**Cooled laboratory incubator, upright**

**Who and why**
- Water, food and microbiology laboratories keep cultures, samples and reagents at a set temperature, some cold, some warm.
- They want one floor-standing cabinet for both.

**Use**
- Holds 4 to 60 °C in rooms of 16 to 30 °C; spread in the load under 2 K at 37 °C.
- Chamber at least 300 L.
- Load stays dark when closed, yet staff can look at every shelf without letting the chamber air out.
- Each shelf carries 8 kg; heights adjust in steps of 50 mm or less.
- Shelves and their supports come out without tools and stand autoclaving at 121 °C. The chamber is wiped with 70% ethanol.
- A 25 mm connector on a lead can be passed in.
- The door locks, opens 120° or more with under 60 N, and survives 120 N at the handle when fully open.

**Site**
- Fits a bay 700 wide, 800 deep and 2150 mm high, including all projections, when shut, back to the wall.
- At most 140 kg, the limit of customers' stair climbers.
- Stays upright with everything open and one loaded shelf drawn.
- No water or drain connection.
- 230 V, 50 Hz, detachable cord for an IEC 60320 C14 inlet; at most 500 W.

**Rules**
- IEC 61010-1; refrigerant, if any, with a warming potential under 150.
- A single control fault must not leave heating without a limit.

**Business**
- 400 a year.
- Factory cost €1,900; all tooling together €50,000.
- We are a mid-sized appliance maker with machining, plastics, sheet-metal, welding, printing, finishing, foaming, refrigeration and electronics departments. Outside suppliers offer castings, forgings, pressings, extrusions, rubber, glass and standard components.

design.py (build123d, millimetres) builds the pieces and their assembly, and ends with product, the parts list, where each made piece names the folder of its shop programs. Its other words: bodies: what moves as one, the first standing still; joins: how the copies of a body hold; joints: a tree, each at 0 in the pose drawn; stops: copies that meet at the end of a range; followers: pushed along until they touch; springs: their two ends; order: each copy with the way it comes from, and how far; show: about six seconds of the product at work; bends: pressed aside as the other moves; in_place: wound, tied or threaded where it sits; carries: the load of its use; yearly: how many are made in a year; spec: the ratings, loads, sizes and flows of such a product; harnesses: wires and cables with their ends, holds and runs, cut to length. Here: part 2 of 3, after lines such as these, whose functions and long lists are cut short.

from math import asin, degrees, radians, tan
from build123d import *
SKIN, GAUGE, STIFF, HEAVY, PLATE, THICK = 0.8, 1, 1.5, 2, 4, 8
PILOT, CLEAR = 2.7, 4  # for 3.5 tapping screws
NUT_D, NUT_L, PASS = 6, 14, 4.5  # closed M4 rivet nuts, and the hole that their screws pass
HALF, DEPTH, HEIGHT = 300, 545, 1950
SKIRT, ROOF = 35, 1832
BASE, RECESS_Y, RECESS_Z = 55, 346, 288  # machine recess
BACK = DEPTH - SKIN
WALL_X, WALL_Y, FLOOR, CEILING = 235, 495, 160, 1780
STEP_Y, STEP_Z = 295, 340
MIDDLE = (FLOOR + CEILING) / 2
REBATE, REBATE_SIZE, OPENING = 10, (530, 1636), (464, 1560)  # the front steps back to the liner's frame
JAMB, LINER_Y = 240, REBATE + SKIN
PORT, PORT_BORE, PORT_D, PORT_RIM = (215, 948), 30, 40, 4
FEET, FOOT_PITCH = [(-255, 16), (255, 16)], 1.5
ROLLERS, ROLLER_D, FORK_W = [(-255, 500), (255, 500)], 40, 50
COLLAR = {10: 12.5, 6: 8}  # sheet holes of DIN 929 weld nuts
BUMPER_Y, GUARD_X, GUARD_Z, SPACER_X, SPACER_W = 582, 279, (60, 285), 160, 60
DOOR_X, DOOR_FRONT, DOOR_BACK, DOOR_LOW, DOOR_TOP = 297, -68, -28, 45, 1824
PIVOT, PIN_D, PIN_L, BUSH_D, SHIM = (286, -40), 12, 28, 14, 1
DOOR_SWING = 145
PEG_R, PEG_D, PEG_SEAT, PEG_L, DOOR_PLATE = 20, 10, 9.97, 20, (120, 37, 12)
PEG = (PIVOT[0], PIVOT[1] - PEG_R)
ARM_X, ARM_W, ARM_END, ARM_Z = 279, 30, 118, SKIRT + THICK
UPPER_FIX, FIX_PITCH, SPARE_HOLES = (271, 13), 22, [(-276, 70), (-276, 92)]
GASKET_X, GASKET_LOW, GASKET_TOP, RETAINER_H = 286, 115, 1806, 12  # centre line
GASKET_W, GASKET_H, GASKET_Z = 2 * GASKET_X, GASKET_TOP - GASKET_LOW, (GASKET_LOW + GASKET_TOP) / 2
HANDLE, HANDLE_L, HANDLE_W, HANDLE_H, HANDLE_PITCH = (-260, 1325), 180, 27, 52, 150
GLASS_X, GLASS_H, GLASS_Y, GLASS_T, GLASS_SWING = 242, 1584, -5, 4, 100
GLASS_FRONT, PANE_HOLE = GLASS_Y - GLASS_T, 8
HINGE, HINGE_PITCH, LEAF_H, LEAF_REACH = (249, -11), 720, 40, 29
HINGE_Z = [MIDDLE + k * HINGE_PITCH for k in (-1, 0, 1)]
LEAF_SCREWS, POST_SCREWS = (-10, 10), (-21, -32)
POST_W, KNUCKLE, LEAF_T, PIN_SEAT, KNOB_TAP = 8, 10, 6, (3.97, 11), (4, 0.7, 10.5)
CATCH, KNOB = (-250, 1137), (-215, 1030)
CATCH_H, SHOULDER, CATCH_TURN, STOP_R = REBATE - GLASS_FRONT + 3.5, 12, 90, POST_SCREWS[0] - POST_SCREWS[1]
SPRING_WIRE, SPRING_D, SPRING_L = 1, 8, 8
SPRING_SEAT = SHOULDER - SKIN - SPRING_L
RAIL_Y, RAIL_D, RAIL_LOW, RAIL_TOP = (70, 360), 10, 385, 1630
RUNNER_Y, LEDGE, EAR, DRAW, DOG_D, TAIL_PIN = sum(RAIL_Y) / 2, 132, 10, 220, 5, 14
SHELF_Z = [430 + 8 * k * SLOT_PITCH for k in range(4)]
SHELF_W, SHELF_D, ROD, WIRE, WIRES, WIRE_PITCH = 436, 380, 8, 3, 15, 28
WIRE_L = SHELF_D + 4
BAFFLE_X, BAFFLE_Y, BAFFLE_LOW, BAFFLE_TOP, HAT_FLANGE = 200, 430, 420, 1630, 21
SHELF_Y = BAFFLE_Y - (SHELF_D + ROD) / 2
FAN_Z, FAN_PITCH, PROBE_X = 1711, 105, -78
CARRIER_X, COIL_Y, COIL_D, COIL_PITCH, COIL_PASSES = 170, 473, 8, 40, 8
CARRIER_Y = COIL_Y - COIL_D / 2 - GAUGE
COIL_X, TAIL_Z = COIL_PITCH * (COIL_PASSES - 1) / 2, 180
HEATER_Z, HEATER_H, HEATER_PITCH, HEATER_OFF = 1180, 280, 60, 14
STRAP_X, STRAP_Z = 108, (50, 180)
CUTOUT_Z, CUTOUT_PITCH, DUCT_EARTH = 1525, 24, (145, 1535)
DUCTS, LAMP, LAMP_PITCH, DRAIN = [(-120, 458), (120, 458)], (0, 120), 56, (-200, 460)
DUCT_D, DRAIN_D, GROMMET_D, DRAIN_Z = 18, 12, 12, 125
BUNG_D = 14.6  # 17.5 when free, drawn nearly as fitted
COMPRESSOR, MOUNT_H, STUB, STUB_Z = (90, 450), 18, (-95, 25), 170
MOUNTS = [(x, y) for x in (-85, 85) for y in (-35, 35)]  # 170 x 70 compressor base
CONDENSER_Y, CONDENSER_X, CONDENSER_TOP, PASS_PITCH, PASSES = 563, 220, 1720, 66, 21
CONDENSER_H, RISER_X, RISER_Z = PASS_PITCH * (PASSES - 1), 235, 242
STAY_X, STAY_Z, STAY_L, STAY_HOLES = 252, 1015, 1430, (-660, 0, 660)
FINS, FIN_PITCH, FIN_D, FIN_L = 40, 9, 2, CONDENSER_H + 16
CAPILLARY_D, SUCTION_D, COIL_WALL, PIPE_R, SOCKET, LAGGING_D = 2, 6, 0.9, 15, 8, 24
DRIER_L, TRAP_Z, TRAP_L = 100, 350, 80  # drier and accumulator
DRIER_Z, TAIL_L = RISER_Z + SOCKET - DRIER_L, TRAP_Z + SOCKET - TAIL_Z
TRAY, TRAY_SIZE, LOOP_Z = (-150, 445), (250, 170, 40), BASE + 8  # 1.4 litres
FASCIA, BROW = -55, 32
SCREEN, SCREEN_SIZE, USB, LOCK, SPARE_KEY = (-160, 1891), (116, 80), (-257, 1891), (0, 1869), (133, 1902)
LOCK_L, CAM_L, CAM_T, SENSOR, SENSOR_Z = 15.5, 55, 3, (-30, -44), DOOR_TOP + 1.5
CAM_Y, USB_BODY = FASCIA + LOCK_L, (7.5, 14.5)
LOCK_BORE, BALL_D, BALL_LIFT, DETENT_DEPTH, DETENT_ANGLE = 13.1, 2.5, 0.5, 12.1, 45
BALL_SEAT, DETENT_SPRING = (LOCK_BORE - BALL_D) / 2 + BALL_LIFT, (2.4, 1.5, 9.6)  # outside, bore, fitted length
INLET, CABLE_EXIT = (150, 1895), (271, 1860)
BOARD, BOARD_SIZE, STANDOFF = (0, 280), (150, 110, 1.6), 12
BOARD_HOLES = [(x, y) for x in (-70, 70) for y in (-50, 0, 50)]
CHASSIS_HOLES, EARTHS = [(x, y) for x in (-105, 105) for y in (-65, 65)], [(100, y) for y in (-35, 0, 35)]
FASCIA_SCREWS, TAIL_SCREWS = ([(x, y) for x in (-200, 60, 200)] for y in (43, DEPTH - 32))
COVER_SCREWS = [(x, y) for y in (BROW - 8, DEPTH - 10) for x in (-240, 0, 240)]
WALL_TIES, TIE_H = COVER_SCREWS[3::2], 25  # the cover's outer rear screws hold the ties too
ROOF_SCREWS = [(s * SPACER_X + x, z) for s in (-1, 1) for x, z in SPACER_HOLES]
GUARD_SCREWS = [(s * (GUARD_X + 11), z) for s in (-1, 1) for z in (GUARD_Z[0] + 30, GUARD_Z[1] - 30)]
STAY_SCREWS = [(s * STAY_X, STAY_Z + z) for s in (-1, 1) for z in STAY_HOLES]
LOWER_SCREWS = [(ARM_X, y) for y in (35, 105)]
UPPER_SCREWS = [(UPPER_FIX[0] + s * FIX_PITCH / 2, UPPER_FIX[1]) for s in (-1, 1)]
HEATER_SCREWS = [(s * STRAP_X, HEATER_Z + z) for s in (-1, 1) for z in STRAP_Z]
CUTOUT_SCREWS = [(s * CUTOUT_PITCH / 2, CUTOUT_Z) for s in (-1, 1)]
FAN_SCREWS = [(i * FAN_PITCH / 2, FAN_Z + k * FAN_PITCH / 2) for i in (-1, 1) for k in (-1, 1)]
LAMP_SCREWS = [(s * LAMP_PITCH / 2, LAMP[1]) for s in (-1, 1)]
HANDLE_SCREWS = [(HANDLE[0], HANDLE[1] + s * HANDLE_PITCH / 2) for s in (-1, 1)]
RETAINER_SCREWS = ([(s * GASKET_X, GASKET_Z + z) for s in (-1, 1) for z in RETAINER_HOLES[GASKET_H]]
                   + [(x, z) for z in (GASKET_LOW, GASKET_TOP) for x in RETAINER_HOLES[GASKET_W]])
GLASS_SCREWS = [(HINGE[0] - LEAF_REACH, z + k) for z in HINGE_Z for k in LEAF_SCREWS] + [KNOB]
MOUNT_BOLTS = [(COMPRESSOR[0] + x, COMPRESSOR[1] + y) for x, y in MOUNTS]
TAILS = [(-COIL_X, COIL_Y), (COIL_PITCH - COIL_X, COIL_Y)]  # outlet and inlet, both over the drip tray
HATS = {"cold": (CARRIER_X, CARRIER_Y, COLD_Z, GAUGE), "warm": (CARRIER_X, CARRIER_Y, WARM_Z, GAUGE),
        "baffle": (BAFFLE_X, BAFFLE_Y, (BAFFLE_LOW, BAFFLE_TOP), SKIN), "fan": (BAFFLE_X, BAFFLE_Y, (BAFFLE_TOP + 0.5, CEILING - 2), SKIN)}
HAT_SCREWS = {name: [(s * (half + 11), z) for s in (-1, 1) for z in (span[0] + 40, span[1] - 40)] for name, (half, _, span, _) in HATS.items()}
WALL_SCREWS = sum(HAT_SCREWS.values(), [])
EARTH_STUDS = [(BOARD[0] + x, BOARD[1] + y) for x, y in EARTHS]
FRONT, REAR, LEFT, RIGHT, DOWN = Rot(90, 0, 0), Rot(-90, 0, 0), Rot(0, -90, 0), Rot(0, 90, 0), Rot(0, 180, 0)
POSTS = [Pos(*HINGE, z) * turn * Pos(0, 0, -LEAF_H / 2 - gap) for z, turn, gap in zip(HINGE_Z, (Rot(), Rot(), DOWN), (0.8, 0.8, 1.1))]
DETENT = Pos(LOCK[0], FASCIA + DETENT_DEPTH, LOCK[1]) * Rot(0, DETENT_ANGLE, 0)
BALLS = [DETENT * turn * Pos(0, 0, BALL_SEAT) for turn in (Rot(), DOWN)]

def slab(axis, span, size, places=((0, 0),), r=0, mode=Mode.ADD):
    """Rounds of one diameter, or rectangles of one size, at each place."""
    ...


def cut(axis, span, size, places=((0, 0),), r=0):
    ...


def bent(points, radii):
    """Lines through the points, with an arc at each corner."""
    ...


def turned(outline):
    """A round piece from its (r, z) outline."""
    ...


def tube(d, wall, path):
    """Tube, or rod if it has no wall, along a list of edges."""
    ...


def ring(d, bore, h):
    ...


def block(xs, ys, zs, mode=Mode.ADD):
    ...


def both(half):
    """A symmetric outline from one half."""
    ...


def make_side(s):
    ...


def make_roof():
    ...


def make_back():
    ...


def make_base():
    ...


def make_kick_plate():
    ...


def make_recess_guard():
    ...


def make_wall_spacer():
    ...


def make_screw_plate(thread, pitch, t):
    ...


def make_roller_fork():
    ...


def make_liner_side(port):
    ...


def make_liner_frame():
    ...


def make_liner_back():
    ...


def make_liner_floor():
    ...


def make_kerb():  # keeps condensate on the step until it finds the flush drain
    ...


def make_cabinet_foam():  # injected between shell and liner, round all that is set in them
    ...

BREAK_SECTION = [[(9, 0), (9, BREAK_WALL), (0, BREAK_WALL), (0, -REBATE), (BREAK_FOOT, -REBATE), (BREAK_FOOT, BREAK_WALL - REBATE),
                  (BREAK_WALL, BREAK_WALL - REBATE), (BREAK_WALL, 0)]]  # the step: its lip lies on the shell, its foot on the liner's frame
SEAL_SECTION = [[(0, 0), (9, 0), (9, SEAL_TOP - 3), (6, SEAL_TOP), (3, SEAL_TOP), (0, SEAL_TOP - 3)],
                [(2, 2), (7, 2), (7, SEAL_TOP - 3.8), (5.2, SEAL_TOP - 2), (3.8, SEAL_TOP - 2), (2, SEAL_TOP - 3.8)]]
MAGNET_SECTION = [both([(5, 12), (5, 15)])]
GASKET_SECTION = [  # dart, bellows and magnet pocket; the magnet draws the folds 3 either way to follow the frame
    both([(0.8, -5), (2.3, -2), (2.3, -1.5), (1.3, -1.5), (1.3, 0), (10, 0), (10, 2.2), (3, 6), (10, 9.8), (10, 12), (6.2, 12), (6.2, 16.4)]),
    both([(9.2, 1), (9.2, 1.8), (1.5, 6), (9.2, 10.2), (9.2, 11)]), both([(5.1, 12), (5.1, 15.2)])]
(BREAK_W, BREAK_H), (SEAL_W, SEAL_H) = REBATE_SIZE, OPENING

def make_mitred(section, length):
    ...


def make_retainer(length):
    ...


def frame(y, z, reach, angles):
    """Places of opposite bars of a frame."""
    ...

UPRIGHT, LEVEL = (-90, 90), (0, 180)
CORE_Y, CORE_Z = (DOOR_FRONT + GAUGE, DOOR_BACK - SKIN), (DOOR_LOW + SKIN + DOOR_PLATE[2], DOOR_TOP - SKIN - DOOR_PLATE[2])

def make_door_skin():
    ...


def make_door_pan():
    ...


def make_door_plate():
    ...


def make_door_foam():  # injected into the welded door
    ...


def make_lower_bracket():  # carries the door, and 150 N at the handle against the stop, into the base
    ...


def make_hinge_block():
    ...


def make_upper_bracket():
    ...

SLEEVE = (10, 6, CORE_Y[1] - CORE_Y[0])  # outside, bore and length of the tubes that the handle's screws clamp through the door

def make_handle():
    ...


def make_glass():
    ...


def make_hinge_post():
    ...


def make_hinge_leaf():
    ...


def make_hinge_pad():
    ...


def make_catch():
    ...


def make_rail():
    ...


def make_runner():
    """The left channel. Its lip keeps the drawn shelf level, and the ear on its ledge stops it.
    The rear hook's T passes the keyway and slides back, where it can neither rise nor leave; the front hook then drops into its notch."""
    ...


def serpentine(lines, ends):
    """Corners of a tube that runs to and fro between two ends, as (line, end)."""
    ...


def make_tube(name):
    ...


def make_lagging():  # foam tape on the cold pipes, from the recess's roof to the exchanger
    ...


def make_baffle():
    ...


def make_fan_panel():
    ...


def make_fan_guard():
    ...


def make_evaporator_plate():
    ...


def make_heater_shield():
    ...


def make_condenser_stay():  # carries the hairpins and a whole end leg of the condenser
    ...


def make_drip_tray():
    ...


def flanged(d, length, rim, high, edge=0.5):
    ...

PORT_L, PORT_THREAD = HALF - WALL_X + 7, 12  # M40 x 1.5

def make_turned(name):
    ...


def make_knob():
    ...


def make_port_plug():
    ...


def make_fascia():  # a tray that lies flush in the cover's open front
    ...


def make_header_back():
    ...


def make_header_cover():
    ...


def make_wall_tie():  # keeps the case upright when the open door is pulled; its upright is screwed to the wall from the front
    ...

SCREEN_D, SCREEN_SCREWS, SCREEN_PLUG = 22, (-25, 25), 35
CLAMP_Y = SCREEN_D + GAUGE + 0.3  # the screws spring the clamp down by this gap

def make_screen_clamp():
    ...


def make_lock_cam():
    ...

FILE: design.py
def make_chassis():
    with BuildPart() as chassis:
        slab("Z", (0, GAUGE), (230, 150), r=4)
        cut("Z", (0, GAUGE), 4.2, BOARD_HOLES)
        cut("Z", (0, GAUGE), PASS, CHASSIS_HOLES + EARTHS)
    return chassis.part


def make_control_board():
    with BuildPart() as board:
        slab("Z", (0, BOARD_SIZE[2]), BOARD_SIZE[:2])
        cut("Z", (0, BOARD_SIZE[2]), 3.2, BOARD_HOLES)
    return board.part


# ---- Bought parts

def make_screw(d, length, head, high, key=0):
    """Round-headed screw: hexagon socket if it has a key size, else cross recess."""
    with BuildPart() as screw:
        slab("Z", (0, high), head)
        fillet(screw.edges().sort_by(Axis.Z)[-1], 0.5 if high >= d else 0.6 * high)
        slab("Z", (-length, 0), d)
        with BuildSketch(Plane.XY.offset(high)):
            if key:
                RegularPolygon(key / 2, 6, major_radius=False)
            else:
                Rectangle(d, d / 4)
                Rectangle(d / 4, d)
        extrude(amount=-high / 2, mode=Mode.SUBTRACT)
    return screw.part


def make_nut(d, flats, high, shank=0):
    """Hexagon nut, or hexagon bolt if it has a shank."""
    with BuildPart() as nut:
        with BuildSketch():
            RegularPolygon(flats / 2, 6, major_radius=False)
        extrude(amount=high)
        if shank:
            slab("Z", (-shank, 0), d)
        else:
            cut("Z", (0, high), d)
    return nut.part


def make_shoulder_screw():
    screw = make_screw(5, SHOULDER, 9, 4, 3)
    with BuildPart() as shoulder:
        add(screw)
        slab("Z", (-SHOULDER - 6, -SHOULDER), 4)
    return shoulder.part


def make_weld_nut(d, flats, high):
    body = make_nut(d, flats, high)
    with BuildPart() as nut:
        add(body)
        slab("Z", (-1, 0), COLLAR[d] - 0.1)
        cut("Z", (-1, 0), d)
    return nut.part


def make_weld_screw():  # its head lies under the sheet
    with BuildPart() as screw:
        slab("Z", (-SKIN - 1.5, -SKIN), 8.5)
        slab("Z", (-SKIN, 16 - SKIN), 4)
    return screw.part


def make_rivet_nut():  # its flush head and its upset are left out
    return turned([(0, -NUT_L), (NUT_D / 2, -NUT_L), (NUT_D / 2, 0), (2, 0), (2, 2 - NUT_L), (0, 2 - NUT_L)])


def make_gland():
    body = make_nut(12, 15, 3.5, 8)
    with BuildPart() as gland:
        add(body)
        slab("Z", (3.5, 5.5), 12)
        slab("Z", (5.5, 22), 16.5)
        cut("Z", (-8, 22), 6)
    return gland.part


def make_bush(bore, d, length, rim, high):
    return turned([(bore / 2, -length), *flanged(d, length, rim, high), (bore / 2, high)])


def make_toothed_washer():
    with BuildPart() as washer:
        with BuildSketch():
            Circle(4)
            Circle(2.15, mode=Mode.SUBTRACT)
            with PolarLocations(4, 8):
                Rectangle(1.8, 1, mode=Mode.SUBTRACT)
        extrude(amount=0.5)
    return washer.part


AXLE_GROOVE = (-FORK_W - 1.1, -FORK_W - 0.3)  # for a DIN 6799 clip


def make_axle():
    with BuildPart() as axle:
        slab("Z", (0, 2), 12)
        slab("Z", (-55, 0), 7.9)
        cut("Z", AXLE_GROOVE, 12)
        slab("Z", AXLE_GROOVE, 6)
    return axle.part


def make_e_clip():
    with BuildPart() as clip:
        slab("Z", (0, 0.7), 12)
        cut("Z", (0, 0.7), 6)
        cut("Z", (0, 0.7), (6, 5.2), [(3, 0)])
    return clip.part


def make_foot():
    hexagon = make_nut(10, 14, 6, 1)
    with BuildPart() as foot:
        slab("Z", (0, 14), 44)
        chamfer(foot.edges().sort_by(Axis.Z)[-1], 6)
        add(Pos(0, 0, 14) * hexagon)
        slab("Z", (20, 70), 10)
    return foot.part


def make_grommet(bore):
    r = GROMMET_D / 2
    return turned([(bore / 2, -2.3), (8, -2.3), (8, -SKIN), (r, -SKIN), (r, 0), (8, 0), (8, 1.5), (bore / 2, 1.5)])


def make_compressor():
    z = STUB_Z - BASE
    with BuildPart() as compressor:
        slab("Z", (12, 170), (150, 130), r=60)
        fillet(compressor.edges().group_by(Axis.Z)[-1], 45)
        fillet(compressor.edges().group_by(Axis.Z)[0], 25)
        slab("Z", (10, 13), (200, 100), r=15)
        cut("Z", (10, 13), 16, MOUNTS)
        block((70, 115), (-22, 22), (60, 120))  # terminal box with starter and overload cut-out
        slab("X", (STUB[0], -55), 8, [(-STUB[1], z), (STUB[1], z), (0, z - 30)])  # suction, discharge, sealed charging tube
        cut("X", (STUB[0], -75), 6.2, [(-STUB[1], z)])
        cut("X", (STUB[0], -75), 4.6, [(STUB[1], z)])
    return compressor.part


def make_mount():
    return turned([(4.5, 0), (13, 0), (13, 10), (8, 10), (8, 13), (11, 13), (10, MOUNT_H), (4.5, MOUNT_H)])


def make_drier():
    top = DRIER_L
    return turned([(1.05, 0), (2, 0), (2, 10), (9, 22), (9, top - 22), (4, top - 10), (4, top), (3.05, top), (3.05, 22), (1.05, 12)])


def make_drain_valve():  # lets water out and no room air in; its lips are drawn round and open
    r = DRAIN_D / 2 - 0.3
    return turned([(r, 10), (r, -5), (1.5, -22), (2.5, -22), (r + 2, -5), (r + 2, 10)])


def make_accumulator():  # its baffle is left out
    bore, top = COIL_D / 2 + 0.05, TRAP_L
    return turned([(bore, 0), (5, 0), (5, 9), (15, 18), (15, top - 18), (5, top - 9), (5, top), (bore, top),
                   (bore, top - 10), (14, top - 19), (14, 19), (bore, 10)])


def make_heater():
    legs = [(k - 1.5) * HEATER_PITCH for k in range(4)]
    line = serpentine(legs, (HEATER_H - 50, 0))
    corners = [(x, -HEATER_OFF, z) for x, z in [(legs[0], HEATER_H), *line[1:-1], (legs[3], HEATER_H)]]
    sheath = tube(8, 0, bent(corners, [HEATER_PITCH / 2] * 6))
    with BuildPart() as heater:
        add(sheath)
        slab("Y", (-1.5, 0), (2 * STRAP_X + 14, 14), [(0, z) for z in STRAP_Z], r=3)
        slab("Y", (-HEATER_OFF, -1.5), (3, 8), [(x, z) for x in legs for z in STRAP_Z])
        cut("Y", (-1.5, 0), CLEAR, [(x, z - HEATER_Z) for x, z in HEATER_SCREWS])
        slab("Z", (HEATER_H, HEATER_H + 12), (6.3, 0.8), [(legs[k], -HEATER_OFF) for k in (0, 3)])  # 6.3 tabs
    return heater.part


def make_cut_out():
    with BuildPart() as switch:
        slab("Z", (0, 0.6), (32, 9), r=4)
        slab("Z", (0, 12), 16)
        cut("Z", (0, 0.6), CLEAR, [(x, 0) for x, _ in CUTOUT_SCREWS])
        slab("Y", (4, 18), (6.3, 0.8), [(-5, 10), (5, 10)])  # 6.3 tabs
    return switch.part


def make_fan_frame():
    with BuildPart() as fan:
        slab("Z", (0, 25), (120, 120), r=6)
        cut("Z", (0, 25), 116)
        for size in (44, (118, 6), (6, 118)):
            slab("Z", (22, 25), size)
        slab("Z", (6, 22), 8)
        cut("Z", (0, 25), 4, [(x, z - FAN_Z) for x, z in FAN_SCREWS])
    return fan.part


def make_fan_rotor():
    with BuildPart() as rotor:
        slab("Z", (2, 21.8), 44)
        with Locations((0, 0, 12)), PolarLocations(36, 7):
            Box(38, 24, 1.5, rotation=(40, 0, 0))
        cut("Z", (5.8, 21.8), 8.1)
    return rotor.part


def make_probe():
    body = make_nut(8, 17, 10, 10)
    with BuildPart() as probe:
        add(body)
        slab("Z", (10, 45), 5)
    return probe.part


def make_lamp():
    with BuildPart() as lamp:
        slab("Z", (0, 12), 44)
        fillet(lamp.edges().sort_by(Axis.Z)[-1], 6)
        slab("Z", (0, 3), 68)
        cut("Z", (0, 3), CLEAR, [(x, 0) for x, _ in LAMP_SCREWS])
    return lamp.part


def make_touchscreen():
    with BuildPart() as screen:
        slab("Y", (-2, 0), SCREEN_SIZE, r=2)
        cut("Y", (-2, -1.6), (95, 54))  # 4.3 inch window
        slab("Y", (0, SCREEN_D), (SCREEN_SIZE[0] - 8, SCREEN_SIZE[1] - 8), r=1)
        cut("Y", (SCREEN_D - 8, SCREEN_D), 3, [(0, z) for z in SCREEN_SCREWS])
        cut("Y", (SCREEN_D - 6, SCREEN_D), (12.7, 6.1), [(SCREEN_PLUG, 0)])  # JST XH 4
        cut("Y", (SCREEN_D - 5, SCREEN_D), (10.2, 4.9), [(-SCREEN_PLUG, 0)])  # JST PH 4
    return screen.part


def make_usb_socket():
    x = USB_BODY[0] / 2
    with BuildPart() as socket:
        slab("Z", (0, 0.6), (9.5, 16), r=2.5)
        slab("Z", (-22, 0), USB_BODY, r=1)
        with BuildSketch(Plane.XZ):  # catches
            Polygon(*both([(x, -7), (x + 0.8, -SKIN - 0.6), (x + 0.8, -SKIN - 0.1)]), align=None)
        extrude(amount=4, both=True)
        cut("Z", (-9, 0.6), (5.1, 12.5))  # USB-A mouth
        slab("Z", (-9, 0), (1.8, 11), [(-1, 0)])
    return socket.part


def make_lock_body():
    with BuildPart() as body:
        slab("Z", (0.3 - LOCK_L, 0), 19)
        cut("Z", (-LOCK_L, 0), (4, 20), [(-10, 0), (10, 0)])
        slab("Z", (0, 5), 25)
        chamfer(body.edges().sort_by(Axis.Z)[-1], 2)
        cut("Z", (-LOCK_L, 5), LOCK_BORE)
        cut("Z", (3, 5), 15.2)
        with BuildSketch():  # four 90 degree grooves seat the detent's balls, locked and unlocked
            with PolarLocations(BALL_SEAT, 4, -DETENT_ANGLE):
                Rectangle(BALL_D, BALL_D, rotation=45)
        extrude(amount=LOCK_L, both=True, mode=Mode.SUBTRACT)
    return body.part


def make_lock_plug():
    end = 0.1 - LOCK_L - CAM_T
    with BuildPart() as plug:
        slab("Z", (3.1, 5), 15)
        slab("Z", (-LOCK_L, 3.1), 13)
        slab("Z", (end, -LOCK_L), (7, 7))
        cut("Z", (-10, 5), (2.1, 7.1))  # keyway
        cut("Z", (end, end + 6), 4)
        with Locations(Pos(0, 0, -DETENT_DEPTH) * Rot(0, 0, -DETENT_ANGLE) * REAR):  # the detent's cross bore
            Hole((BALL_D + 0.1) / 2)
    return plug.part


def make_key():
    with BuildPart() as key:
        block((-1, 1), (-3.5, 3.5), (-15, 0))
        block((-1, 1), (-5, 5), (0, 12))
        slab("X", (-1, 1), 24, [(0, 21)])
        cut("X", (-1, 1), 5, [(0, 26)])
    return key.part


def make_key_tape():
    with BuildPart() as tape:
        with BuildSketch():
            Polygon(*both([(12, -2.2), (20, -0.2), (65, -0.2), (65, 0), (20, 0), (12, -2)]), align=None)
        extrude(amount=14)
    return tape.part


def make_inlet():
    with BuildPart() as inlet:
        slab("Y", (0, 2), (52, 32), r=2)
        slab("Y", (-22, 0), (47, 27), r=1)
        slab("Y", (-5, -SKIN - 0.1), (10, 28.6), [(-14, 0), (14, 0)])  # catches
        cut("Y", (-15, 2), (16.5, 24.5), [(-13, 0)], r=2)  # IEC 60320 C14
        slab("Y", (-15, -2), (4, 2), [(-15, -7), (-15, 7), (-11, 0)])
        slab("Y", (2, 3), (7, 24), [(2, 0)])  # fuse drawer
        slab("Y", (2, 6), (11, 17), [(15, 0)], r=1)  # rocker
        slab("Y", (-31, -22), (0.8, 4.8), [(x, 0) for x in (-14, 0, 14)])  # 4.8 tabs: L, N, PE
    return inlet.part


def make_tie_mount():
    with BuildPart() as mount:
        slab("Z", (0, 1.5), (19, 19), r=2)
        slab("Z", (1.5, 5), (5, 10))
        cut("X", (-3, 3), (5, 2), [(0, 2.5)])
    return mount.part


TIES = [  # each mount's panel and place; the bundle runs along the mount's y
    *[("Back-1", Pos(CABLE_EXIT[0], BACK, z) * REAR) for z in range(335, 1800, 285)],
    *[("Roof-1", Pos(*p, ROOF)) for p in [(CABLE_EXIT[0], 440), (160, 380), (120, 385), (-120, 385), (-85, 170), (-105, 170), (-130, 170), (-105, 70), (-130, 70)]],
    ("Fan panel-1", Pos(DUCTS[0][0], BAFFLE_Y + SKIN, 1730) * REAR), ("Liner back-1", Pos(DUCTS[1][0], WALL_Y, 1660) * FRONT)]
NUTS = [  # each rivet nut's panel and place
    *[("Liner back-1", Pos(x, WALL_Y, z) * FRONT) for x, z in WALL_SCREWS],
    *[("Roof-1", Pos(*p, ROOF)) for p in FASCIA_SCREWS + TAIL_SCREWS],
    *[("Back-1", Pos(x, BACK, z) * REAR) for x, z in ROOF_SCREWS],
    *[("Left side-1" if x < 0 else "Right side-1", Pos(x, DEPTH, z) * REAR) for x, z in GUARD_SCREWS],
    *[("Fascia-1" if y < DEPTH / 2 else "Header back-1", Pos(x, y, HEIGHT - SKIN)) for x, y in COVER_SCREWS]]

if __name__ == "__main__":
    gasket_y = DOOR_BACK + RETAINER_H
    about = Rot(0, 0, 180)  # the door's frames face the cabinet
    shelves = [Pos(0, SHELF_Y, z) for z in SHELF_Z]
    walls = [Pos(-WALL_X, 0, 0), Pos(WALL_X, sum(RAIL_Y), 0) * about]
    axles = [Pos(x, y, ROLLER_D / 2) * (RIGHT if x < 0 else LEFT) for x, y in ROLLERS]
    lock, catch = Pos(LOCK[0], FASCIA, LOCK[1]) * FRONT, Pos(CATCH[0], REBATE, CATCH[1]) * FRONT
    screen, usb = Pos(SCREEN[0], FASCIA, SCREEN[1]), Pos(USB[0], FASCIA, USB[1]) * FRONT
    chassis = Pos(*BOARD, ROOF)
    studs = [chassis * Pos(*p) for p in EARTHS] + [Pos(DUCT_EARTH[0], CARRIER_Y + GAUGE, DUCT_EARTH[1]) * FRONT]
    tapping, coarse = make_screw(3.5, 9.5, 6.6, 2.9), make_screw(4.8, 16, 9.1, 4)
    jamb_plate = make_screw_plate(4, POST_SCREWS[0] - POST_SCREWS[1], PLATE)
    rail, runner, shelf_frame, grommet = make_rail(), make_runner(), make_tube("Shelf frame"), make_grommet(COIL_D - 1)
    shelf_wire, fin, key = ring(WIRE, 0, WIRE_L), ring(FIN_D, 0, FIN_L), make_key()
    thin_nut, small_screw = make_nut(8, 13, 4), make_screw(3, 6, 5.6, 2.4)
    rivet_nut, serrated = make_rivet_nut(), make_screw(4, 10, 9.4, 2.6, 2.5)
    shelf_sides = [p * turn * Pos(-SHELF_W / 2, 0, 0) for p in shelves for turn in (Rot(), about)]
    dog_y = RUNNER_Y - LEDGE + EAR + DRAW + DOG_D / 2 - SHELF_Y
    assembly = Compound(children=[
        Location() * make_base(),  # Base-1
        Location() * make_side(-1),  # Left side-1
        Location() * make_side(1),  # Right side-1
        Location() * make_back(),  # Back-1
        Location() * make_roof(),  # Roof-1
        Location() * make_kick_plate(),  # Kick plate-1
        Location() * make_hinge_block(),  # Hinge block-1
        Pos(*UPPER_FIX, ROOF - SKIN - THICK) * make_screw_plate(6, FIX_PITCH, THICK),  # Screw plate-1
        *[p * Pos(0, LINER_Y - HINGE[1], sum(POST_SCREWS) / 2) * REAR * Rot(0, 0, 90) * jamb_plate for p in POSTS],  # Jamb plate
        catch * Pos(-STOP_R / 2, 0, -SKIN - PLATE) * jamb_plate,  # Jamb plate-4
        *[p * rivet_nut for _, p in NUTS],  # Rivet nut
        *[Pos(*p, BASE - HEAVY) * DOWN * make_weld_nut(10, 17, 8) for p in FEET],  # Foot nut
        *[Pos(*p, BASE - HEAVY) * DOWN * make_weld_nut(6, 11, 5) for p in MOUNT_BOLTS],  # Mount nut
        *[Pos(*p, 0) * make_foot() for p in FEET],  # Foot
        *[Pos(*p, ROLLER_D / 2) * make_roller_fork() for p in ROLLERS],  # Roller fork
        *[p * make_turned("Roller") for p in axles],  # Roller
        *[p * Pos(0, 0, FORK_W / 2) * make_axle() for p in axles],  # Axle
        *[p * Pos(0, 0, FORK_W / 2 + AXLE_GROOVE[0]) * make_e_clip() for p in axles],  # Axle clip
        Pos(-WALL_X - SKIN, 0, 0) * make_liner_side(True),  # Liner left-1
        Pos(WALL_X, 0, 0) * make_liner_side(False),  # Liner right-1
        Location() * make_liner_back(),  # Liner back-1
        Location() * make_liner_floor(),  # Liner floor-1
        *[p * Pos(0, y, 0) * rail for p in walls for y in RAIL_Y],  # Rail
        Location() * make_liner_frame(),  # Liner frame-1
        Location() * make_cabinet_foam(),  # Cabinet foam-1
        *[p * make_mitred(BREAK_SECTION, BREAK_H) for p in frame(0, MIDDLE, BREAK_W, UPRIGHT)],  # Thermal break long
        *[p * make_mitred(BREAK_SECTION, BREAK_W) for p in frame(0, MIDDLE, BREAK_H, LEVEL)],  # Thermal break short
        *[p * make_mitred(SEAL_SECTION, SEAL_H) for p in frame(REBATE, MIDDLE, SEAL_W, UPRIGHT)],  # Glass seal long
        *[p * make_mitred(SEAL_SECTION, SEAL_W) for p in frame(REBATE, MIDDLE, SEAL_H, LEVEL)],  # Glass seal short
        Pos(-HALF, *PORT) * LEFT * make_turned("Port sleeve"),  # Port sleeve-1
        Pos(-WALL_X, *PORT) * RIGHT * make_nut(PORT_D, 50, 6),  # Port nut-1
        Pos(-HALF - PORT_RIM, *PORT) * LEFT * make_port_plug(),  # Port plug-1
        *[Pos(*p, ROOF) * make_turned("Lead-through") for p in DUCTS + [LAMP]],  # Lead-through
        *[Pos(*p, ROOF - 12) * ring(BUNG_D, 4, 10) for p in (DUCTS[0], LAMP)],  # Small bung
        Pos(*DUCTS[1], ROOF - 12) * ring(BUNG_D, 6, 10),  # Large bung-1
        Location() * make_kerb(),  # Kerb-1
        Pos(*DRAIN, DRAIN_Z) * ring(DRAIN_D, DRAIN_D - 2 * GAUGE, STEP_Z - DRAIN_Z),  # Drain-1
        Pos(*DRAIN, DRAIN_Z) * make_drain_valve(),  # Drain valve-1
        Pos(*TRAY, BASE + TRAY_SIZE[2]) * DOWN * make_drip_tray(),  # Drip tray-1
        *[Pos(*p, z) * grommet for z in (STEP_Z, RECESS_Z + SKIN) for p in TAILS],  # Pipe grommet
        Location() * make_evaporator_plate(),  # Evaporator plate-1
        Location() * make_tube("Evaporator tube"),  # Evaporator tube-1
        Pos(*TAILS[0], TRAP_Z) * make_accumulator(),  # Accumulator-1
        Pos(*TAILS[0], TAIL_Z) * ring(COIL_D, COIL_D - 2 * COIL_WALL, TAIL_L),  # Evaporator tail-1
        *[Pos(x, 0, 0) * make_lagging() for x, _ in TAILS],  # Lagging
        Location() * make_tube("Suction line"),  # Suction line-1
        Location() * make_tube("Discharge line"),  # Discharge line-1
        Location() * make_tube("Condenser tube"),  # Condenser tube-1
        Location() * make_tube("Lower condenser tube"),  # Lower condenser tube-1
        Location() * make_tube("Return bend"),  # Return bend-1
        *[Pos((k - (FINS - 1) / 2) * FIN_PITCH, CONDENSER_Y + y, CONDENSER_TOP + 8) * DOWN * fin for y in (4, -4) for k in range(FINS)],  # Condenser wire
        *[Pos(0, BACK, STAY_Z) * turn * Pos(STAY_X, 0, 0) * make_condenser_stay() for turn in (Rot(), DOWN)],  # Condenser stay
        Pos(RISER_X, CONDENSER_Y, DRIER_Z) * make_drier(),  # Drier-1
        Location() * make_tube("Capillary"),  # Capillary-1
        Pos(*TAILS[1], TAIL_Z) * DOWN * make_turned("Reducer"),  # Reducer-1
        Pos(*COMPRESSOR, BASE) * make_compressor(),  # Compressor-1
        *[Pos(*p, BASE) * make_mount() for p in MOUNT_BOLTS],  # Rubber mount
        *[Pos(*p, BASE) * ring(9, 6.6, MOUNT_H) for p in MOUNT_BOLTS],  # Mount sleeve
        *[Pos(*p, BASE + MOUNT_H) * ring(18, 6.4, 1.6) for p in MOUNT_BOLTS],  # Mount washer
        *[Pos(*p, BASE + MOUNT_H + 1.6) * make_nut(6, 10, 4, 30) for p in MOUNT_BOLTS],  # Mount bolt
        Location() * make_recess_guard(),  # Recess guard-1
        *[Pos(x, DEPTH + STIFF, z) * REAR * serrated for x, z in GUARD_SCREWS],  # Guard screw
        *[Pos(s * SPACER_X, 0, 0) * make_wall_spacer() for s in (-1, 1)],  # Wall spacer
        Location() * make_heater_shield(),  # Heater shield-1
        Pos(0, CARRIER_Y, HEATER_Z) * make_heater(),  # Heater-1
        Pos(0, CARRIER_Y, CUTOUT_Z) * FRONT * make_cut_out(),  # Cut-out-1
        *[Pos(x, CARRIER_Y - t, z) * FRONT * tapping for t, places in ((1.5, HEATER_SCREWS), (0.6, CUTOUT_SCREWS)) for x, z in places],  # Shield screw
        Location() * make_baffle(),  # Baffle-1
        Location() * make_fan_panel(),  # Fan panel-1
        *[Pos(x, WALL_Y - HATS[name][3], z) * FRONT * serrated for name in HATS for x, z in HAT_SCREWS[name]],  # Duct screw
        Pos(0, BAFFLE_Y, FAN_Z) * FRONT * make_fan_guard(),  # Fan guard-1
        Pos(0, BAFFLE_Y + SKIN, FAN_Z) * REAR * make_fan_frame(),  # Fan-1
        Pos(0, BAFFLE_Y + SKIN, FAN_Z) * REAR * make_fan_rotor(),  # Fan rotor-1
        *[Pos(x, BAFFLE_Y - GAUGE, z) * FRONT * coarse for x, z in FAN_SCREWS],  # Fan screw
        Pos(PROBE_X, BAFFLE_Y, FAN_Z) * FRONT * make_probe(),  # Probe-1
        Pos(PROBE_X, BAFFLE_Y + SKIN, FAN_Z) * REAR * thin_nut,  # Thin nut-1
        Pos(*LAMP, CEILING) * DOWN * make_lamp(),  # Lamp-1
        *[Pos(*p, CEILING - 3) * DOWN * tapping for p in LAMP_SCREWS],  # Ceiling screw
        *[Pos(x, BACK + STIFF, z) * REAR * serrated for x, z in ROOF_SCREWS],  # Roof screw
        *[Pos(x, BACK + GAUGE, z) * REAR * tapping for x, z in STAY_SCREWS],  # Stay screw
        *[Pos(RAIL_D - WALL_X, RUNNER_Y, z - ROD / 2) * runner for z in SHELF_Z],  # Runner left
        *[Pos(WALL_X - RAIL_D, RUNNER_Y, z - ROD / 2) * runner.mirror(Plane.YZ) for z in SHELF_Z],  # Runner right
        *[p * shelf_frame for p in shelves],  # Shelf frame
        *[p * Pos((ROD - SHELF_W) / 2, 0, 0) * RIGHT * ring(ROD, 0, SHELF_W - ROD) for p in shelves],  # Shelf bar
        *[p * Pos((k - WIRES // 2) * WIRE_PITCH, SHELF_D / 2 + 2, (ROD + WIRE) / 2) * FRONT * shelf_wire for p in shelves for k in range(WIRES)],  # Shelf wire
        *[Pos(0, dog_y, 0) * p * make_tube("Shelf stop") for p in shelf_sides],  # Shelf stop
        *[Pos(0, SHELF_D / 2 - 20, 0) * p * Pos(-ROD / 2 + 1, 0, ROD) * RIGHT * ring(ROD, 0, TAIL_PIN) for p in shelf_sides],  # Shelf pin
        Pos(0, GLASS_Y, MIDDLE) * FRONT * make_glass(),  # Glass door-1
        *[p * make_hinge_post() for p in POSTS],  # Hinge post
        *[p * Pos(0, 0, -10) * ring(4, 0, 40) for p in POSTS],  # Hinge pin
        *[p * ring(9, 4.3, 0.8) for p in POSTS],  # Hinge washer
        *[p * Pos(0, -POST_W / 2, z) * FRONT * make_screw(4, 30, 7.6, 2.2, 2.5) for p in POSTS for z in POST_SCREWS],  # Post screw
        *[Pos(*HINGE, z) * make_hinge_leaf() for z in HINGE_Z],  # Hinge leaf
        *[Pos(HINGE[0] - LEAF_REACH, GLASS_FRONT, z) * FRONT * make_hinge_pad() for z in HINGE_Z],  # Hinge pad
        *[Pos(x, GLASS_Y, z) * REAR * make_bush(4.2, PANE_HOLE - 0.4, 3.5, 16, STIFF) for x, z in GLASS_SCREWS],  # Pane washer
        *[Pos(x, GLASS_Y + STIFF, z) * REAR * ring(16, 4.3, STIFF) for x, z in GLASS_SCREWS],  # Clamp washer
        *[Pos(x, GLASS_Y + 2 * STIFF, z) * REAR * make_screw(4, 14, 7.6, 2.2, 2.5) for x, z in GLASS_SCREWS[:-1]],  # Pane screw
        Pos(KNOB[0], GLASS_Y + 2 * STIFF, KNOB[1]) * REAR * make_screw(4, 16, 7.6, 2.2, 2.5),  # Knob screw-1
        Pos(KNOB[0], GLASS_FRONT, KNOB[1]) * FRONT * make_knob(),  # Knob-1
        catch * make_catch(),  # Catch-1
        catch * Pos(0, 0, SPRING_SEAT) * ring(SPRING_D, SPRING_D - 2 * SPRING_WIRE, SPRING_L),  # Catch spring-1
        catch * Pos(-STOP_R, 0, 0) * make_screw(4, 5, 7, 4, 3),  # Stop screw-1
        catch * Pos(0, 0, SHOULDER - SKIN) * make_shoulder_screw(),  # Shoulder screw-1
        Pos(0, 0, SKIRT) * make_lower_bracket(),  # Lower bracket-1
        Pos(0, 0, ROOF) * make_upper_bracket(),  # Upper bracket-1
        *[p * make_turned("Pivot pin") for p in (Pos(*PIVOT, SKIRT), Pos(*PIVOT, ROOF + PLATE) * DOWN)],  # Pivot pin
        *[Pos(*p, SKIRT) * DOWN * make_nut(6, 10, 4, 16) for p in LOWER_SCREWS],  # Bracket bolt
        *[Pos(*p, ROOF + PLATE) * make_screw(6, 12, 10.5, 3.3, 4) for p in UPPER_SCREWS],  # Bracket screw
        Location() * make_door_skin(),  # Door skin-1
        Location() * make_door_pan(),  # Door pan-1
        Location() * make_door_foam(),  # Door foam-1
        *[Pos(*PIVOT, z) * make_door_plate() for z in (DOOR_LOW + SKIN, CORE_Z[1])],  # Door plate
        *[p * make_bush(PIN_D, BUSH_D + 0.04, 11, 20, SHIM) for p in (Pos(*PIVOT, DOOR_LOW) * DOWN, Pos(*PIVOT, DOOR_TOP))],  # Pivot bush
        *[Pos(*PIVOT, z) * ring(18, PIN_D + 0.1, SHIM) for z in (ARM_Z, *range(DOOR_TOP + SHIM, ROOF - SHIM, SHIM))],  # Door shim
        Pos(*PIVOT, ROOF - SHIM) * ring(18, PIN_D + 0.1, SHIM / 2),  # Thin shim-1
        Pos(*PEG, CORE_Z[0] - PEG_L) * ring(PEG_D, 0, PEG_L),  # Stop peg-1
        Pos(HANDLE[0], DOOR_FRONT, HANDLE[1]) * FRONT * Rot(0, 0, 90) * make_handle(),  # Handle-1
        *[Pos(x, DOOR_FRONT, z) * REAR * turned([(2.5, -8), (3, -8), (3, 0), (2.5, 0)]) for x, z in HANDLE_SCREWS],  # Handle insert
        *[Pos(x, CORE_Y[0], z) * REAR * ring(*SLEEVE) for x, z in HANDLE_SCREWS],  # Handle sleeve
        *[Pos(x, DOOR_BACK, z) * REAR * make_screw(5, 50, 9.5, 2.75, 3) for x, z in HANDLE_SCREWS],  # Handle screw
        *[about * p * make_retainer(GASKET_H) for p in frame(-DOOR_BACK, GASKET_Z, GASKET_W, UPRIGHT)],  # Retainer long
        *[about * p * make_retainer(GASKET_W) for p in frame(-DOOR_BACK, GASKET_Z, GASKET_H, LEVEL)],  # Retainer short
        *[Pos(x, DOOR_BACK + 1.5, z) * REAR * tapping for x, z in RETAINER_SCREWS],  # Retainer screw
        *[about * p * make_mitred(GASKET_SECTION, GASKET_H) for p in frame(-gasket_y, GASKET_Z, GASKET_W, UPRIGHT)],  # Gasket long
        *[about * p * make_mitred(GASKET_SECTION, GASKET_W) for p in frame(-gasket_y, GASKET_Z, GASKET_H, LEVEL)],  # Gasket short
        *[about * p * make_mitred(MAGNET_SECTION, GASKET_H) for p in frame(-gasket_y, GASKET_Z, GASKET_W, UPRIGHT)],  # Magnet long

        *[about * p * make_mitred(MAGNET_SECTION, GASKET_W) for p in frame(-gasket_y, GASKET_Z, GASKET_H, LEVEL)],  # Magnet short
        Location() * make_fascia(),  # Fascia-1
        Location() * make_header_back(),  # Header back-1
        Location() * make_header_cover(),  # Header cover-1
        *[Pos(x, 0, 0) * make_wall_tie() for x, _ in WALL_TIES],  # Wall tie
        *[Pos(*p, ROOF + SKIN) * serrated for p in FASCIA_SCREWS + TAIL_SCREWS],  # Header screw
        *[Pos(*p, HEIGHT + HEAVY * (p in WALL_TIES)) * serrated for p in COVER_SCREWS],  # Cover screw
        screen * make_touchscreen(),  # Touchscreen-1
        screen * make_screen_clamp(),  # Screen clamp-1
        *[screen * Pos(0, CLAMP_Y, z) * REAR * small_screw for z in SCREEN_SCREWS],  # Clamp screw
        usb * make_usb_socket(),  # USB socket-1
        lock * make_lock_body(),  # Lock body-1
        lock * make_lock_plug(),  # Lock plug-1
        DETENT * Pos(0, 0, -DETENT_SPRING[2] / 2) * ring(*DETENT_SPRING),  # Detent spring-1
        *[p * Sphere(BALL_D / 2) for p in BALLS],  # Detent ball
        lock * Pos(0, 0, -SKIN) * DOWN * make_nut(19, 22, 4),  # Lock nut-1
        lock * Pos(0, 0, -LOCK_L - CAM_T) * make_lock_cam(),  # Lock cam-1
        lock * Pos(0, 0, -LOCK_L - CAM_T) * DOWN * ring(12, 4.3, 1),  # Cam washer-1
        lock * Pos(0, 0, -LOCK_L - CAM_T - 1.5) * DOWN * make_screw(4, 6, 8, 3.1),  # Cam screw-1
        lock * Pos(0, 0, 5) * key,  # Key-1
        Pos(SPARE_KEY[0], FASCIA - 1, SPARE_KEY[1] - 21) * Rot(0, 0, 90) * key,  # Key-2
        Pos(SPARE_KEY[0], FASCIA, SPARE_KEY[1] + 7) * make_key_tape(),  # Key tape-1
        Pos(*SENSOR, SENSOR_Z) * ring(8, 0, 30),  # Door sensor-1
        *[Pos(*SENSOR, z) * thin_nut for z in (ROOF + SKIN, ROOF - 4)],  # Thin nut
        Pos(INLET[0], DEPTH, INLET[1]) * make_inlet(),  # Mains inlet-1
        Pos(CABLE_EXIT[0], BACK, CABLE_EXIT[1]) * FRONT * make_gland(),  # Cable gland-1
        Pos(CABLE_EXIT[0], DEPTH, CABLE_EXIT[1]) * REAR * make_nut(12, 17, 5),  # Gland nut-1
        chassis * make_chassis(),  # Chassis-1
        *[chassis * Pos(*p, GAUGE) * tapping for p in CHASSIS_HOLES],  # Chassis screw
        *[chassis * Pos(*p, 0) * ring(4.2, 3, STANDOFF) for p in BOARD_HOLES],  # Standoff
        chassis * Pos(0, 0, STANDOFF) * make_control_board(),  # Control board-1
        *[chassis * Pos(*p, STANDOFF + BOARD_SIZE[2]) * small_screw for p in BOARD_HOLES],  # Board screw
        *[p * make_weld_screw() for p in studs[:3]],  # Earth stud
        studs[3] * ring(4, 0, 16),  # Duct earth stud-1
        *[p * Pos(0, 0, GAUGE + 0.8) * make_toothed_washer() for p in studs],  # Toothed washer
        lock * Pos(0, 0, -LOCK_L - CAM_T - 1) * DOWN * make_toothed_washer(),  # Toothed washer-5
        *[p * Pos(0, 0, GAUGE + 1.3) * make_nut(4, 7, 3.2) for p in studs],  # Earth nut
        *[p * make_tie_mount() for _, p in TIES],  # Tie mount
    ])


# ---- Product

def each(name, last, first=1):
    return [f"{name}-{k}" for k in range(first, last + 1)]


def made(material, finish, *names, **more):
    return {name: {"folder": name.lower().replace(" ", "_").replace("-", "_"), "material": material, "finish": finish, **more} for name in names}


def bought(what, *names, **more):
    return {name: {"bought": what, **more} for name in names}


def thread(male, d, pitch, z0, z1):
    return [{"male": male, "d": d, "pitch": pitch, "from": [0, 0, z0], "to": [0, 0, z1]}]


def join(how, copies, *others):
    return [[a, b, how] for a in copies for b in others]


def pairs(how, copies, others):
    return [[a, b, how] for a, b in zip(copies, others)]


def bars(name):
    return each(f"{name} long", 2) + each(f"{name} short", 2)


def corners(how, name):
    return join(how, each(f"{name} long", 2), *each(f"{name} short", 2))


WAYS = {"above": [0, 0, 1], "below": [0, 0, -1], "front": [0, -1, 0], "rear": [0, 1, 0], "left": [-1, 0, 0], "right": [1, 0, 0],
        **{f"detent {n}": list(p.z_axis.direction) for n, p in enumerate(BALLS, 1)}}


def put(way, travel, *copies):
    return {"put": list(copies), "from": WAYS[way], "travel": travel}


def lead(path, *copies):
    return {"put": list(copies), "path": path}


def group(name, first, *steps):
    return {"group": name, "steps": [{"put": [first]}, *steps]}


def joint(name, kind, at, axis, on="cabinet", **more):
    return {"name": name, "type": kind, "on": on, "moves": name, "at": list(at), "axis": axis, **more}


def act(name, moved, grip, at, by, curve):
    return {"act": name, "joint": moved, "from": curve[0][0], "to": curve[-1][0], "grip": grip, "at": list(at), "hold": "Base-1", "by": by,
            "curve": curve, "source": "worked"}


def shelf_wires(n):
    return each("Shelf wire", n * WIRES, (n - 1) * WIRES + 1)


def shelf_lugs(n):
    return each("Shelf stop", 2 * n, 2 * n - 1) + each("Shelf pin", 2 * n, 2 * n - 1)


def nuts(*panels):
    return [f"Rivet nut-{n}" for n, (panel, _) in enumerate(NUTS, 1) if panel in panels]


def tipped(at, angle, path, copy):
    """Goes in with its front raised."""
    return {**lead(path, copy), "turn": {"at": list(at), "axis": WAYS["left"], "angle": angle}}


def end(on, by, at, out, **more):
    return {"on": on, "by": by, "at": list(at), "out": WAYS[out], **more}


def socket(ref, **more):
    return {"board": "Control board-1", "ref": ref, **more}


def earth(n):
    return end(f"Earth stud-{n}", "ring M4", (*EARTH_STUDS[n - 1], ROOF + GAUGE), "right", row=WAYS["above"])


def ties(bundle, *numbers, **more):
    """Cable ties round a bundle of this diameter, on these mounts."""
    return {f"t{n}": {"tie": f"Tie mount-{n}", "at": list((place * Pos(0, 0, 5 + bundle / 2)).position), "along": list(place.y_axis.direction), **more}
            for n, (_, place) in enumerate(TIES, 1) if n in numbers}


def tabs(s):
    """The left or right tabs of the cut-out and of the heater."""
    return {"switch": end("Cut-out-1", "spade 6.3", (5 * s, CARRIER_Y - 10, CUTOUT_Z + 11), "above"),
            "heater": end("Heater-1", "spade 6.3", (1.5 * HEATER_PITCH * s, CARRIER_Y - HEATER_OFF, HEATER_Z + HEATER_H + 5), "above")}


ROW = WAYS["right"]
HARNESSES = [
    {"name": "Supply", "after": "Mains inlet-1",
     "ends": {"inlet": end("Mains inlet-1", "spade 4.8", (INLET[0], DEPTH - 25, INLET[1]), "front", row=ROW, pitch=14),
              "board": socket("J1"), "earth": earth(1)},
     "holds": ties(5, 8),
     "runs": [["inlet", 150, "t8"], {"via": ["t8", 210, "board"], "cover": "sleeve"}, ["t8", 185, "earth"]],
     "wires": [["L", "inlet.1", "board.1", "0.75 mm2 brown", 2], ["N", "inlet.2", "board.2", "0.75 mm2 blue", 2],
               ["PE", "inlet.3", "earth.1", "0.75 mm2 green-yellow"]]},
    {"name": "Compressor", "after": "Mains inlet-1",
     "ends": {"motor": end("Compressor-1", "lead", (COMPRESSOR[0] + 100, COMPRESSOR[1] + 22, BASE + 95), "rear"),
              "cores": {"by": "strip", "at": [215, 300, ROOF + 30], "along": WAYS["left"]},
              "board": socket("J3", fitted_in_place=True), "earth": {**earth(2), "fitted_in_place": True}},
     "holds": {**ties(5.8, *range(1, 8)), "gland": {"by": "Cable gland-1", "at": [CABLE_EXIT[0], BACK - 7, CABLE_EXIT[1]], "along": WAYS["front"]}},
     "runs": [["motor", 260, [CABLE_EXIT[0], DEPTH + 8, RECESS_Z - 30], "t1", 286, "t2", 286, "t3", 286, "t4", 286, "t5", 286, "t6", 135,
               [CABLE_EXIT[0], DEPTH + 30, CABLE_EXIT[1] - 25], "gland", 105, "t7", 175, "cores"],
              {"via": ["cores", 190, "board"], "cover": "sleeve"}, ["cores", 175, "earth"]],
     "cables": [{"kind": "3x0.75 cable", "d": 5.7, "from": "motor", "to": "cores",
                 "cores": [["L_COOL", "1", "1", "brown", 1], ["N", "2", "2", "blue", 1], ["PE", "3", "3", "green-yellow", 0]]}],
     "wires": [["L_COOL", "cores.1", "board.1", "0.75 mm2 brown", 1], ["N", "cores.2", "board.5", "0.75 mm2 blue", 1],
               ["PE", "cores.3", "earth.1", "0.75 mm2 green-yellow"]]},
    {"name": "Heater", "after": "Mains inlet-1",
     "ends": {"board": socket("J2"), "earth": earth(3), **tabs(1),
              "shield": end("Duct earth stud-1", "ring M4", (DUCT_EARTH[0], CARRIER_Y, DUCT_EARTH[1]), "above", row=WAYS["front"])},
     "holds": ties(4.8, 9, 17),
     "runs": [["board", 130, "t9", 275, [*DUCTS[1], ROOF + 8], [*DUCTS[1], CEILING - 5], "t17", 180, "switch"], ["earth", 85, "t9"],
              ["t17", 220, "heater"], ["t17", 130, "shield"]],
     "wires": [["L_HEAT", "board.1", "switch.1", "0.75 mm2 silicone brown", 1.1], ["N", "board.4", "heater.1", "0.75 mm2 silicone blue", 1.1],
               ["PE", "earth.1", "shield.1", "0.75 mm2 silicone green-yellow"]]},
    {"name": "Cut-out link", "after": "Mains inlet-1",
     "ends": tabs(-1),
     "runs": [["switch", 140, "heater"]],
     "wires": [["L_SAFE", "switch.1", "heater.1", "0.75 mm2 silicone brown", 1.1]]},
    {"name": "Fan and probe", "after": "@fan",
     "ends": {"fan": end("Fan-1", "lead", (-60, BAFFLE_Y + 20, FAN_Z - 40), "left"), "probe": end("Probe-1", "lead", (PROBE_X, BAFFLE_Y + 10, FAN_Z), "rear"),
              "speed": socket("J8"), "sense": socket("J7")},
     "holds": {**ties(3, 10), **ties(3, 16, after="Fan screw-4")},
     "runs": [["fan", 100, "t16"], ["probe", 65, "t16"], {"via": ["t16", 215, [*DUCTS[0], CEILING - 5], [*DUCTS[0], ROOF + 8], "t10"], "cover": "sleeve"},
              ["t10", 115, "speed"], ["t10", 130, "sense"]],
     "wires": [["GND", "fan.1", "speed.1", "AWG26 black", 0.33], ["+12V", "fan.2", "speed.2", "AWG26 red", 0.33], ["TACH", "fan.3", "speed.3", "AWG26 yellow"],
               ["PWM", "fan.4", "speed.4", "AWG26 blue"], ["PROBE", "probe.1", "sense.1", "AWG26 PTFE white"], ["GND", "probe.2", "sense.2", "AWG26 PTFE red"]]},
    {"name": "Lamp", "after": "Lamp-1",
     "ends": {"lamp": end("Lamp-1", "lead", (*LAMP, CEILING), "above"), "board": socket("J6")},
     "holds": ties(2.4, 11),
     "runs": [["lamp", 185, [*LAMP, ROOF + 8], "t11", 120, "board"]],
     "wires": [["+12V", "lamp.1", "board.1", "AWG24 red", 0.3], ["LAMP", "lamp.2", "board.2", "AWG24 black", 0.3]]},
    {"name": "Door sensor", "after": "@fascia",
     "ends": {"sensor": end("Door sensor-1", "lead", (*SENSOR, SENSOR_Z + 30), "above"), "board": socket("J5")},
     "holds": ties(2.2, 12, 14),
     "runs": [["sensor", 165, "t14", 105, "t12", 120, "board"]],
     "wires": [["+12V", "sensor.1", "board.1", "AWG26 brown", 0.01], ["GND", "sensor.2", "board.2", "AWG26 blue", 0.01], ["DOOR", "sensor.3", "board.3", "AWG26 black"]]},
    {"name": "Screen", "after": "@fascia",
     "ends": {"screen": end("Touchscreen-1", "JST XH 4", (SCREEN[0] + SCREEN_PLUG, FASCIA + SCREEN_D, SCREEN[1]), "rear", row=ROW), "board": socket("J4")},
     "holds": ties(3.4, 13, 15),
     "runs": [["screen", 120, "t15", 105, "t13", 125, "board"]],
     "wires": [["+12V", "board.1", "screen.1", "AWG24 red", 0.25], ["GND", "board.2", "screen.2", "AWG24 black", 0.25],
               ["TX", "board.3", "screen.3", "AWG24 white"], ["RX", "board.4", "screen.4", "AWG24 green"]]},
    {"name": "USB", "after": "@fascia",
     "ends": {"socket": end("USB socket-1", "lead", (USB[0], FASCIA + 22, USB[1]), "rear"),
              "screen": end("Touchscreen-1", "JST PH 4", (SCREEN[0] - SCREEN_PLUG, FASCIA + SCREEN_D, SCREEN[1]), "rear", row=ROW)},
     "runs": [{"via": ["socket", 85, "screen"], "cover": "twisted"}],
     "wires": [[net, f"socket.{k}", f"screen.{k}", f"AWG26 {colour}", amps]
               for k, (net, colour, amps) in enumerate((("VBUS", "red", 0.1), ("DM", "white", 0), ("DP", "green", 0), ("GND", "black", 0.1)), 1)]},
]

STEEL, BLACK = "stainless steel", "black plastic"
SIDES, LINER_SIDES, SHELVES = ["Left side-1", "Right side-1"], ["Liner left-1", "Liner right-1"], range(1, len(SHELF_Z) + 1)
OPEN, KEY_BOW = {"door": DOOR_SWING, "catch": CATCH_TURN, "glass door": 90}, (LOCK[0], FASCIA - 24, LOCK[1])
DETENT_PAIRS = [[ball, "Lock body-1"] for ball in each("Detent ball", 2)]
DETENT_ENDS = [list((DETENT * Pos(0, 0, s * DETENT_SPRING[2] / 2)).position) for s in (1, -1)]
BUNGS, CONDENSER = ["Small bung-1", "Large bung-1", "Small bung-2"], ["Condenser tube-1", "Lower condenser tube-1"]
LINER = [*LINER_SIDES, "Liner back-1", "Liner floor-1"]
FOOT_RANGE = [-6000, 5040]  # 25 out, where it leaves its nut, to 21 in

product = {
    "name": "Cooled laboratory incubator",
    "yearly": 400,
    "pieces": {
        **made("stainless steel 430", STEEL, "Base", "Left side", "Right side", "Back", "Roof", "Kick plate", "Roller fork",
               "Door skin", "Fascia", "Header back", "Header cover", "Recess guard", "Wall spacer", "Wall tie"),  # magnetic, for the gasket
        **made("stainless steel 304", STEEL, "Liner left", "Liner right", "Liner back", "Liner floor", "Liner frame", "Door pan", "Rail", "Runner left", "Runner right", "Baffle",
               "Fan panel", "Heater shield", "Shelf frame", "Shelf bar", "Shelf wire", "Screw plate", "Jamb plate", "Door plate",
               "Lower bracket", "Upper bracket", "Hinge block", "Pivot pin", "Kerb", "Drain", "Lock cam", "Screen clamp",
               "Shelf stop", "Shelf pin", "Evaporator plate", "Handle sleeve", "Catch spring"),
        **made("stainless steel 304", "black paint", "Fan guard"),
        **made("galvanised steel DX51D", "zinc steel", "Chassis"),
        **made("mild steel S235", "black paint", "Condenser tube", "Lower condenser tube", "Condenser wire"),
        **made("steel DC01", "black paint", "Condenser stay"),
        **made("aluminium 6063-T6", "aluminium", "Hinge post", "Hinge leaf"),
        **made("copper", "copper", "Evaporator tube", "Evaporator tail", "Suction line", "Discharge line", "Capillary", "Reducer"),
        **made("copper", "black paint", "Return bend"),
        **made("foam", "#e6dca8 plastic", "Cabinet foam", "Door foam"),  # rigid polyurethane of 40 kg/m3
        **made("ABS", BLACK, "Thermal break long", "Thermal break short", "Retainer long", "Retainer short"),
        **made("TPE", "black rubber", "Gasket long", "Gasket short"),
        **made("foam", "black rubber", "Glass seal long", "Glass seal short"),  # EPDM sponge
        **made("rubber EPDM", "black rubber", "Hinge pad"),
        **made("silicone", "black rubber", "Port plug"),
        **made("acetal (POM)", BLACK, "Knob"),
        **made("PA6", "white plastic", "Lead-through", "Roller"),
        **made("acetal (POM)", BLACK, "Port sleeve", threads=thread(True, PORT_D, 1.5, -PORT_L, PORT_THREAD - PORT_L)),
        **made("PA6-GF30", BLACK, "Handle"),
        **made("acetal (POM)", "light grey plastic", "Catch"),
        **made("PP", "white plastic", "Drip tray"),
        **made("FR4", "green plastic", "Control board"),
        # toughened glass can't be cut or drilled, so the glassworks delivers the pane finished
        **bought("toughened safety glass EN 12150, 4 x 484 x 1584, drilled, edges polished", "Glass door", material="soda-lime glass", finish="clear"),
        **bought("TAPPING 3.5x9.5", "Shield screw", "Ceiling screw", "Stay screw", "Chassis screw", "Retainer screw", material="stainless steel 304"),
        **bought("TAPPING 4.8x16", "Fan screw", material="stainless steel 304"),
        # the serrations lock the screw, and bond each panel to the earthed roof
        **bought("serrated flange button screw M4 x 10", "Duct screw", "Roof screw", "Header screw", "Cover screw", "Guard screw",
                 material="stainless steel 304", threads=thread(True, 4, 0.7, 0, -10)),
        **bought("closed-end knurled rivet nut M4, flush, sealed", "Rivet nut", material="stainless steel 304", threads=thread(False, 4, 0.7, 0, 2 - NUT_L)),
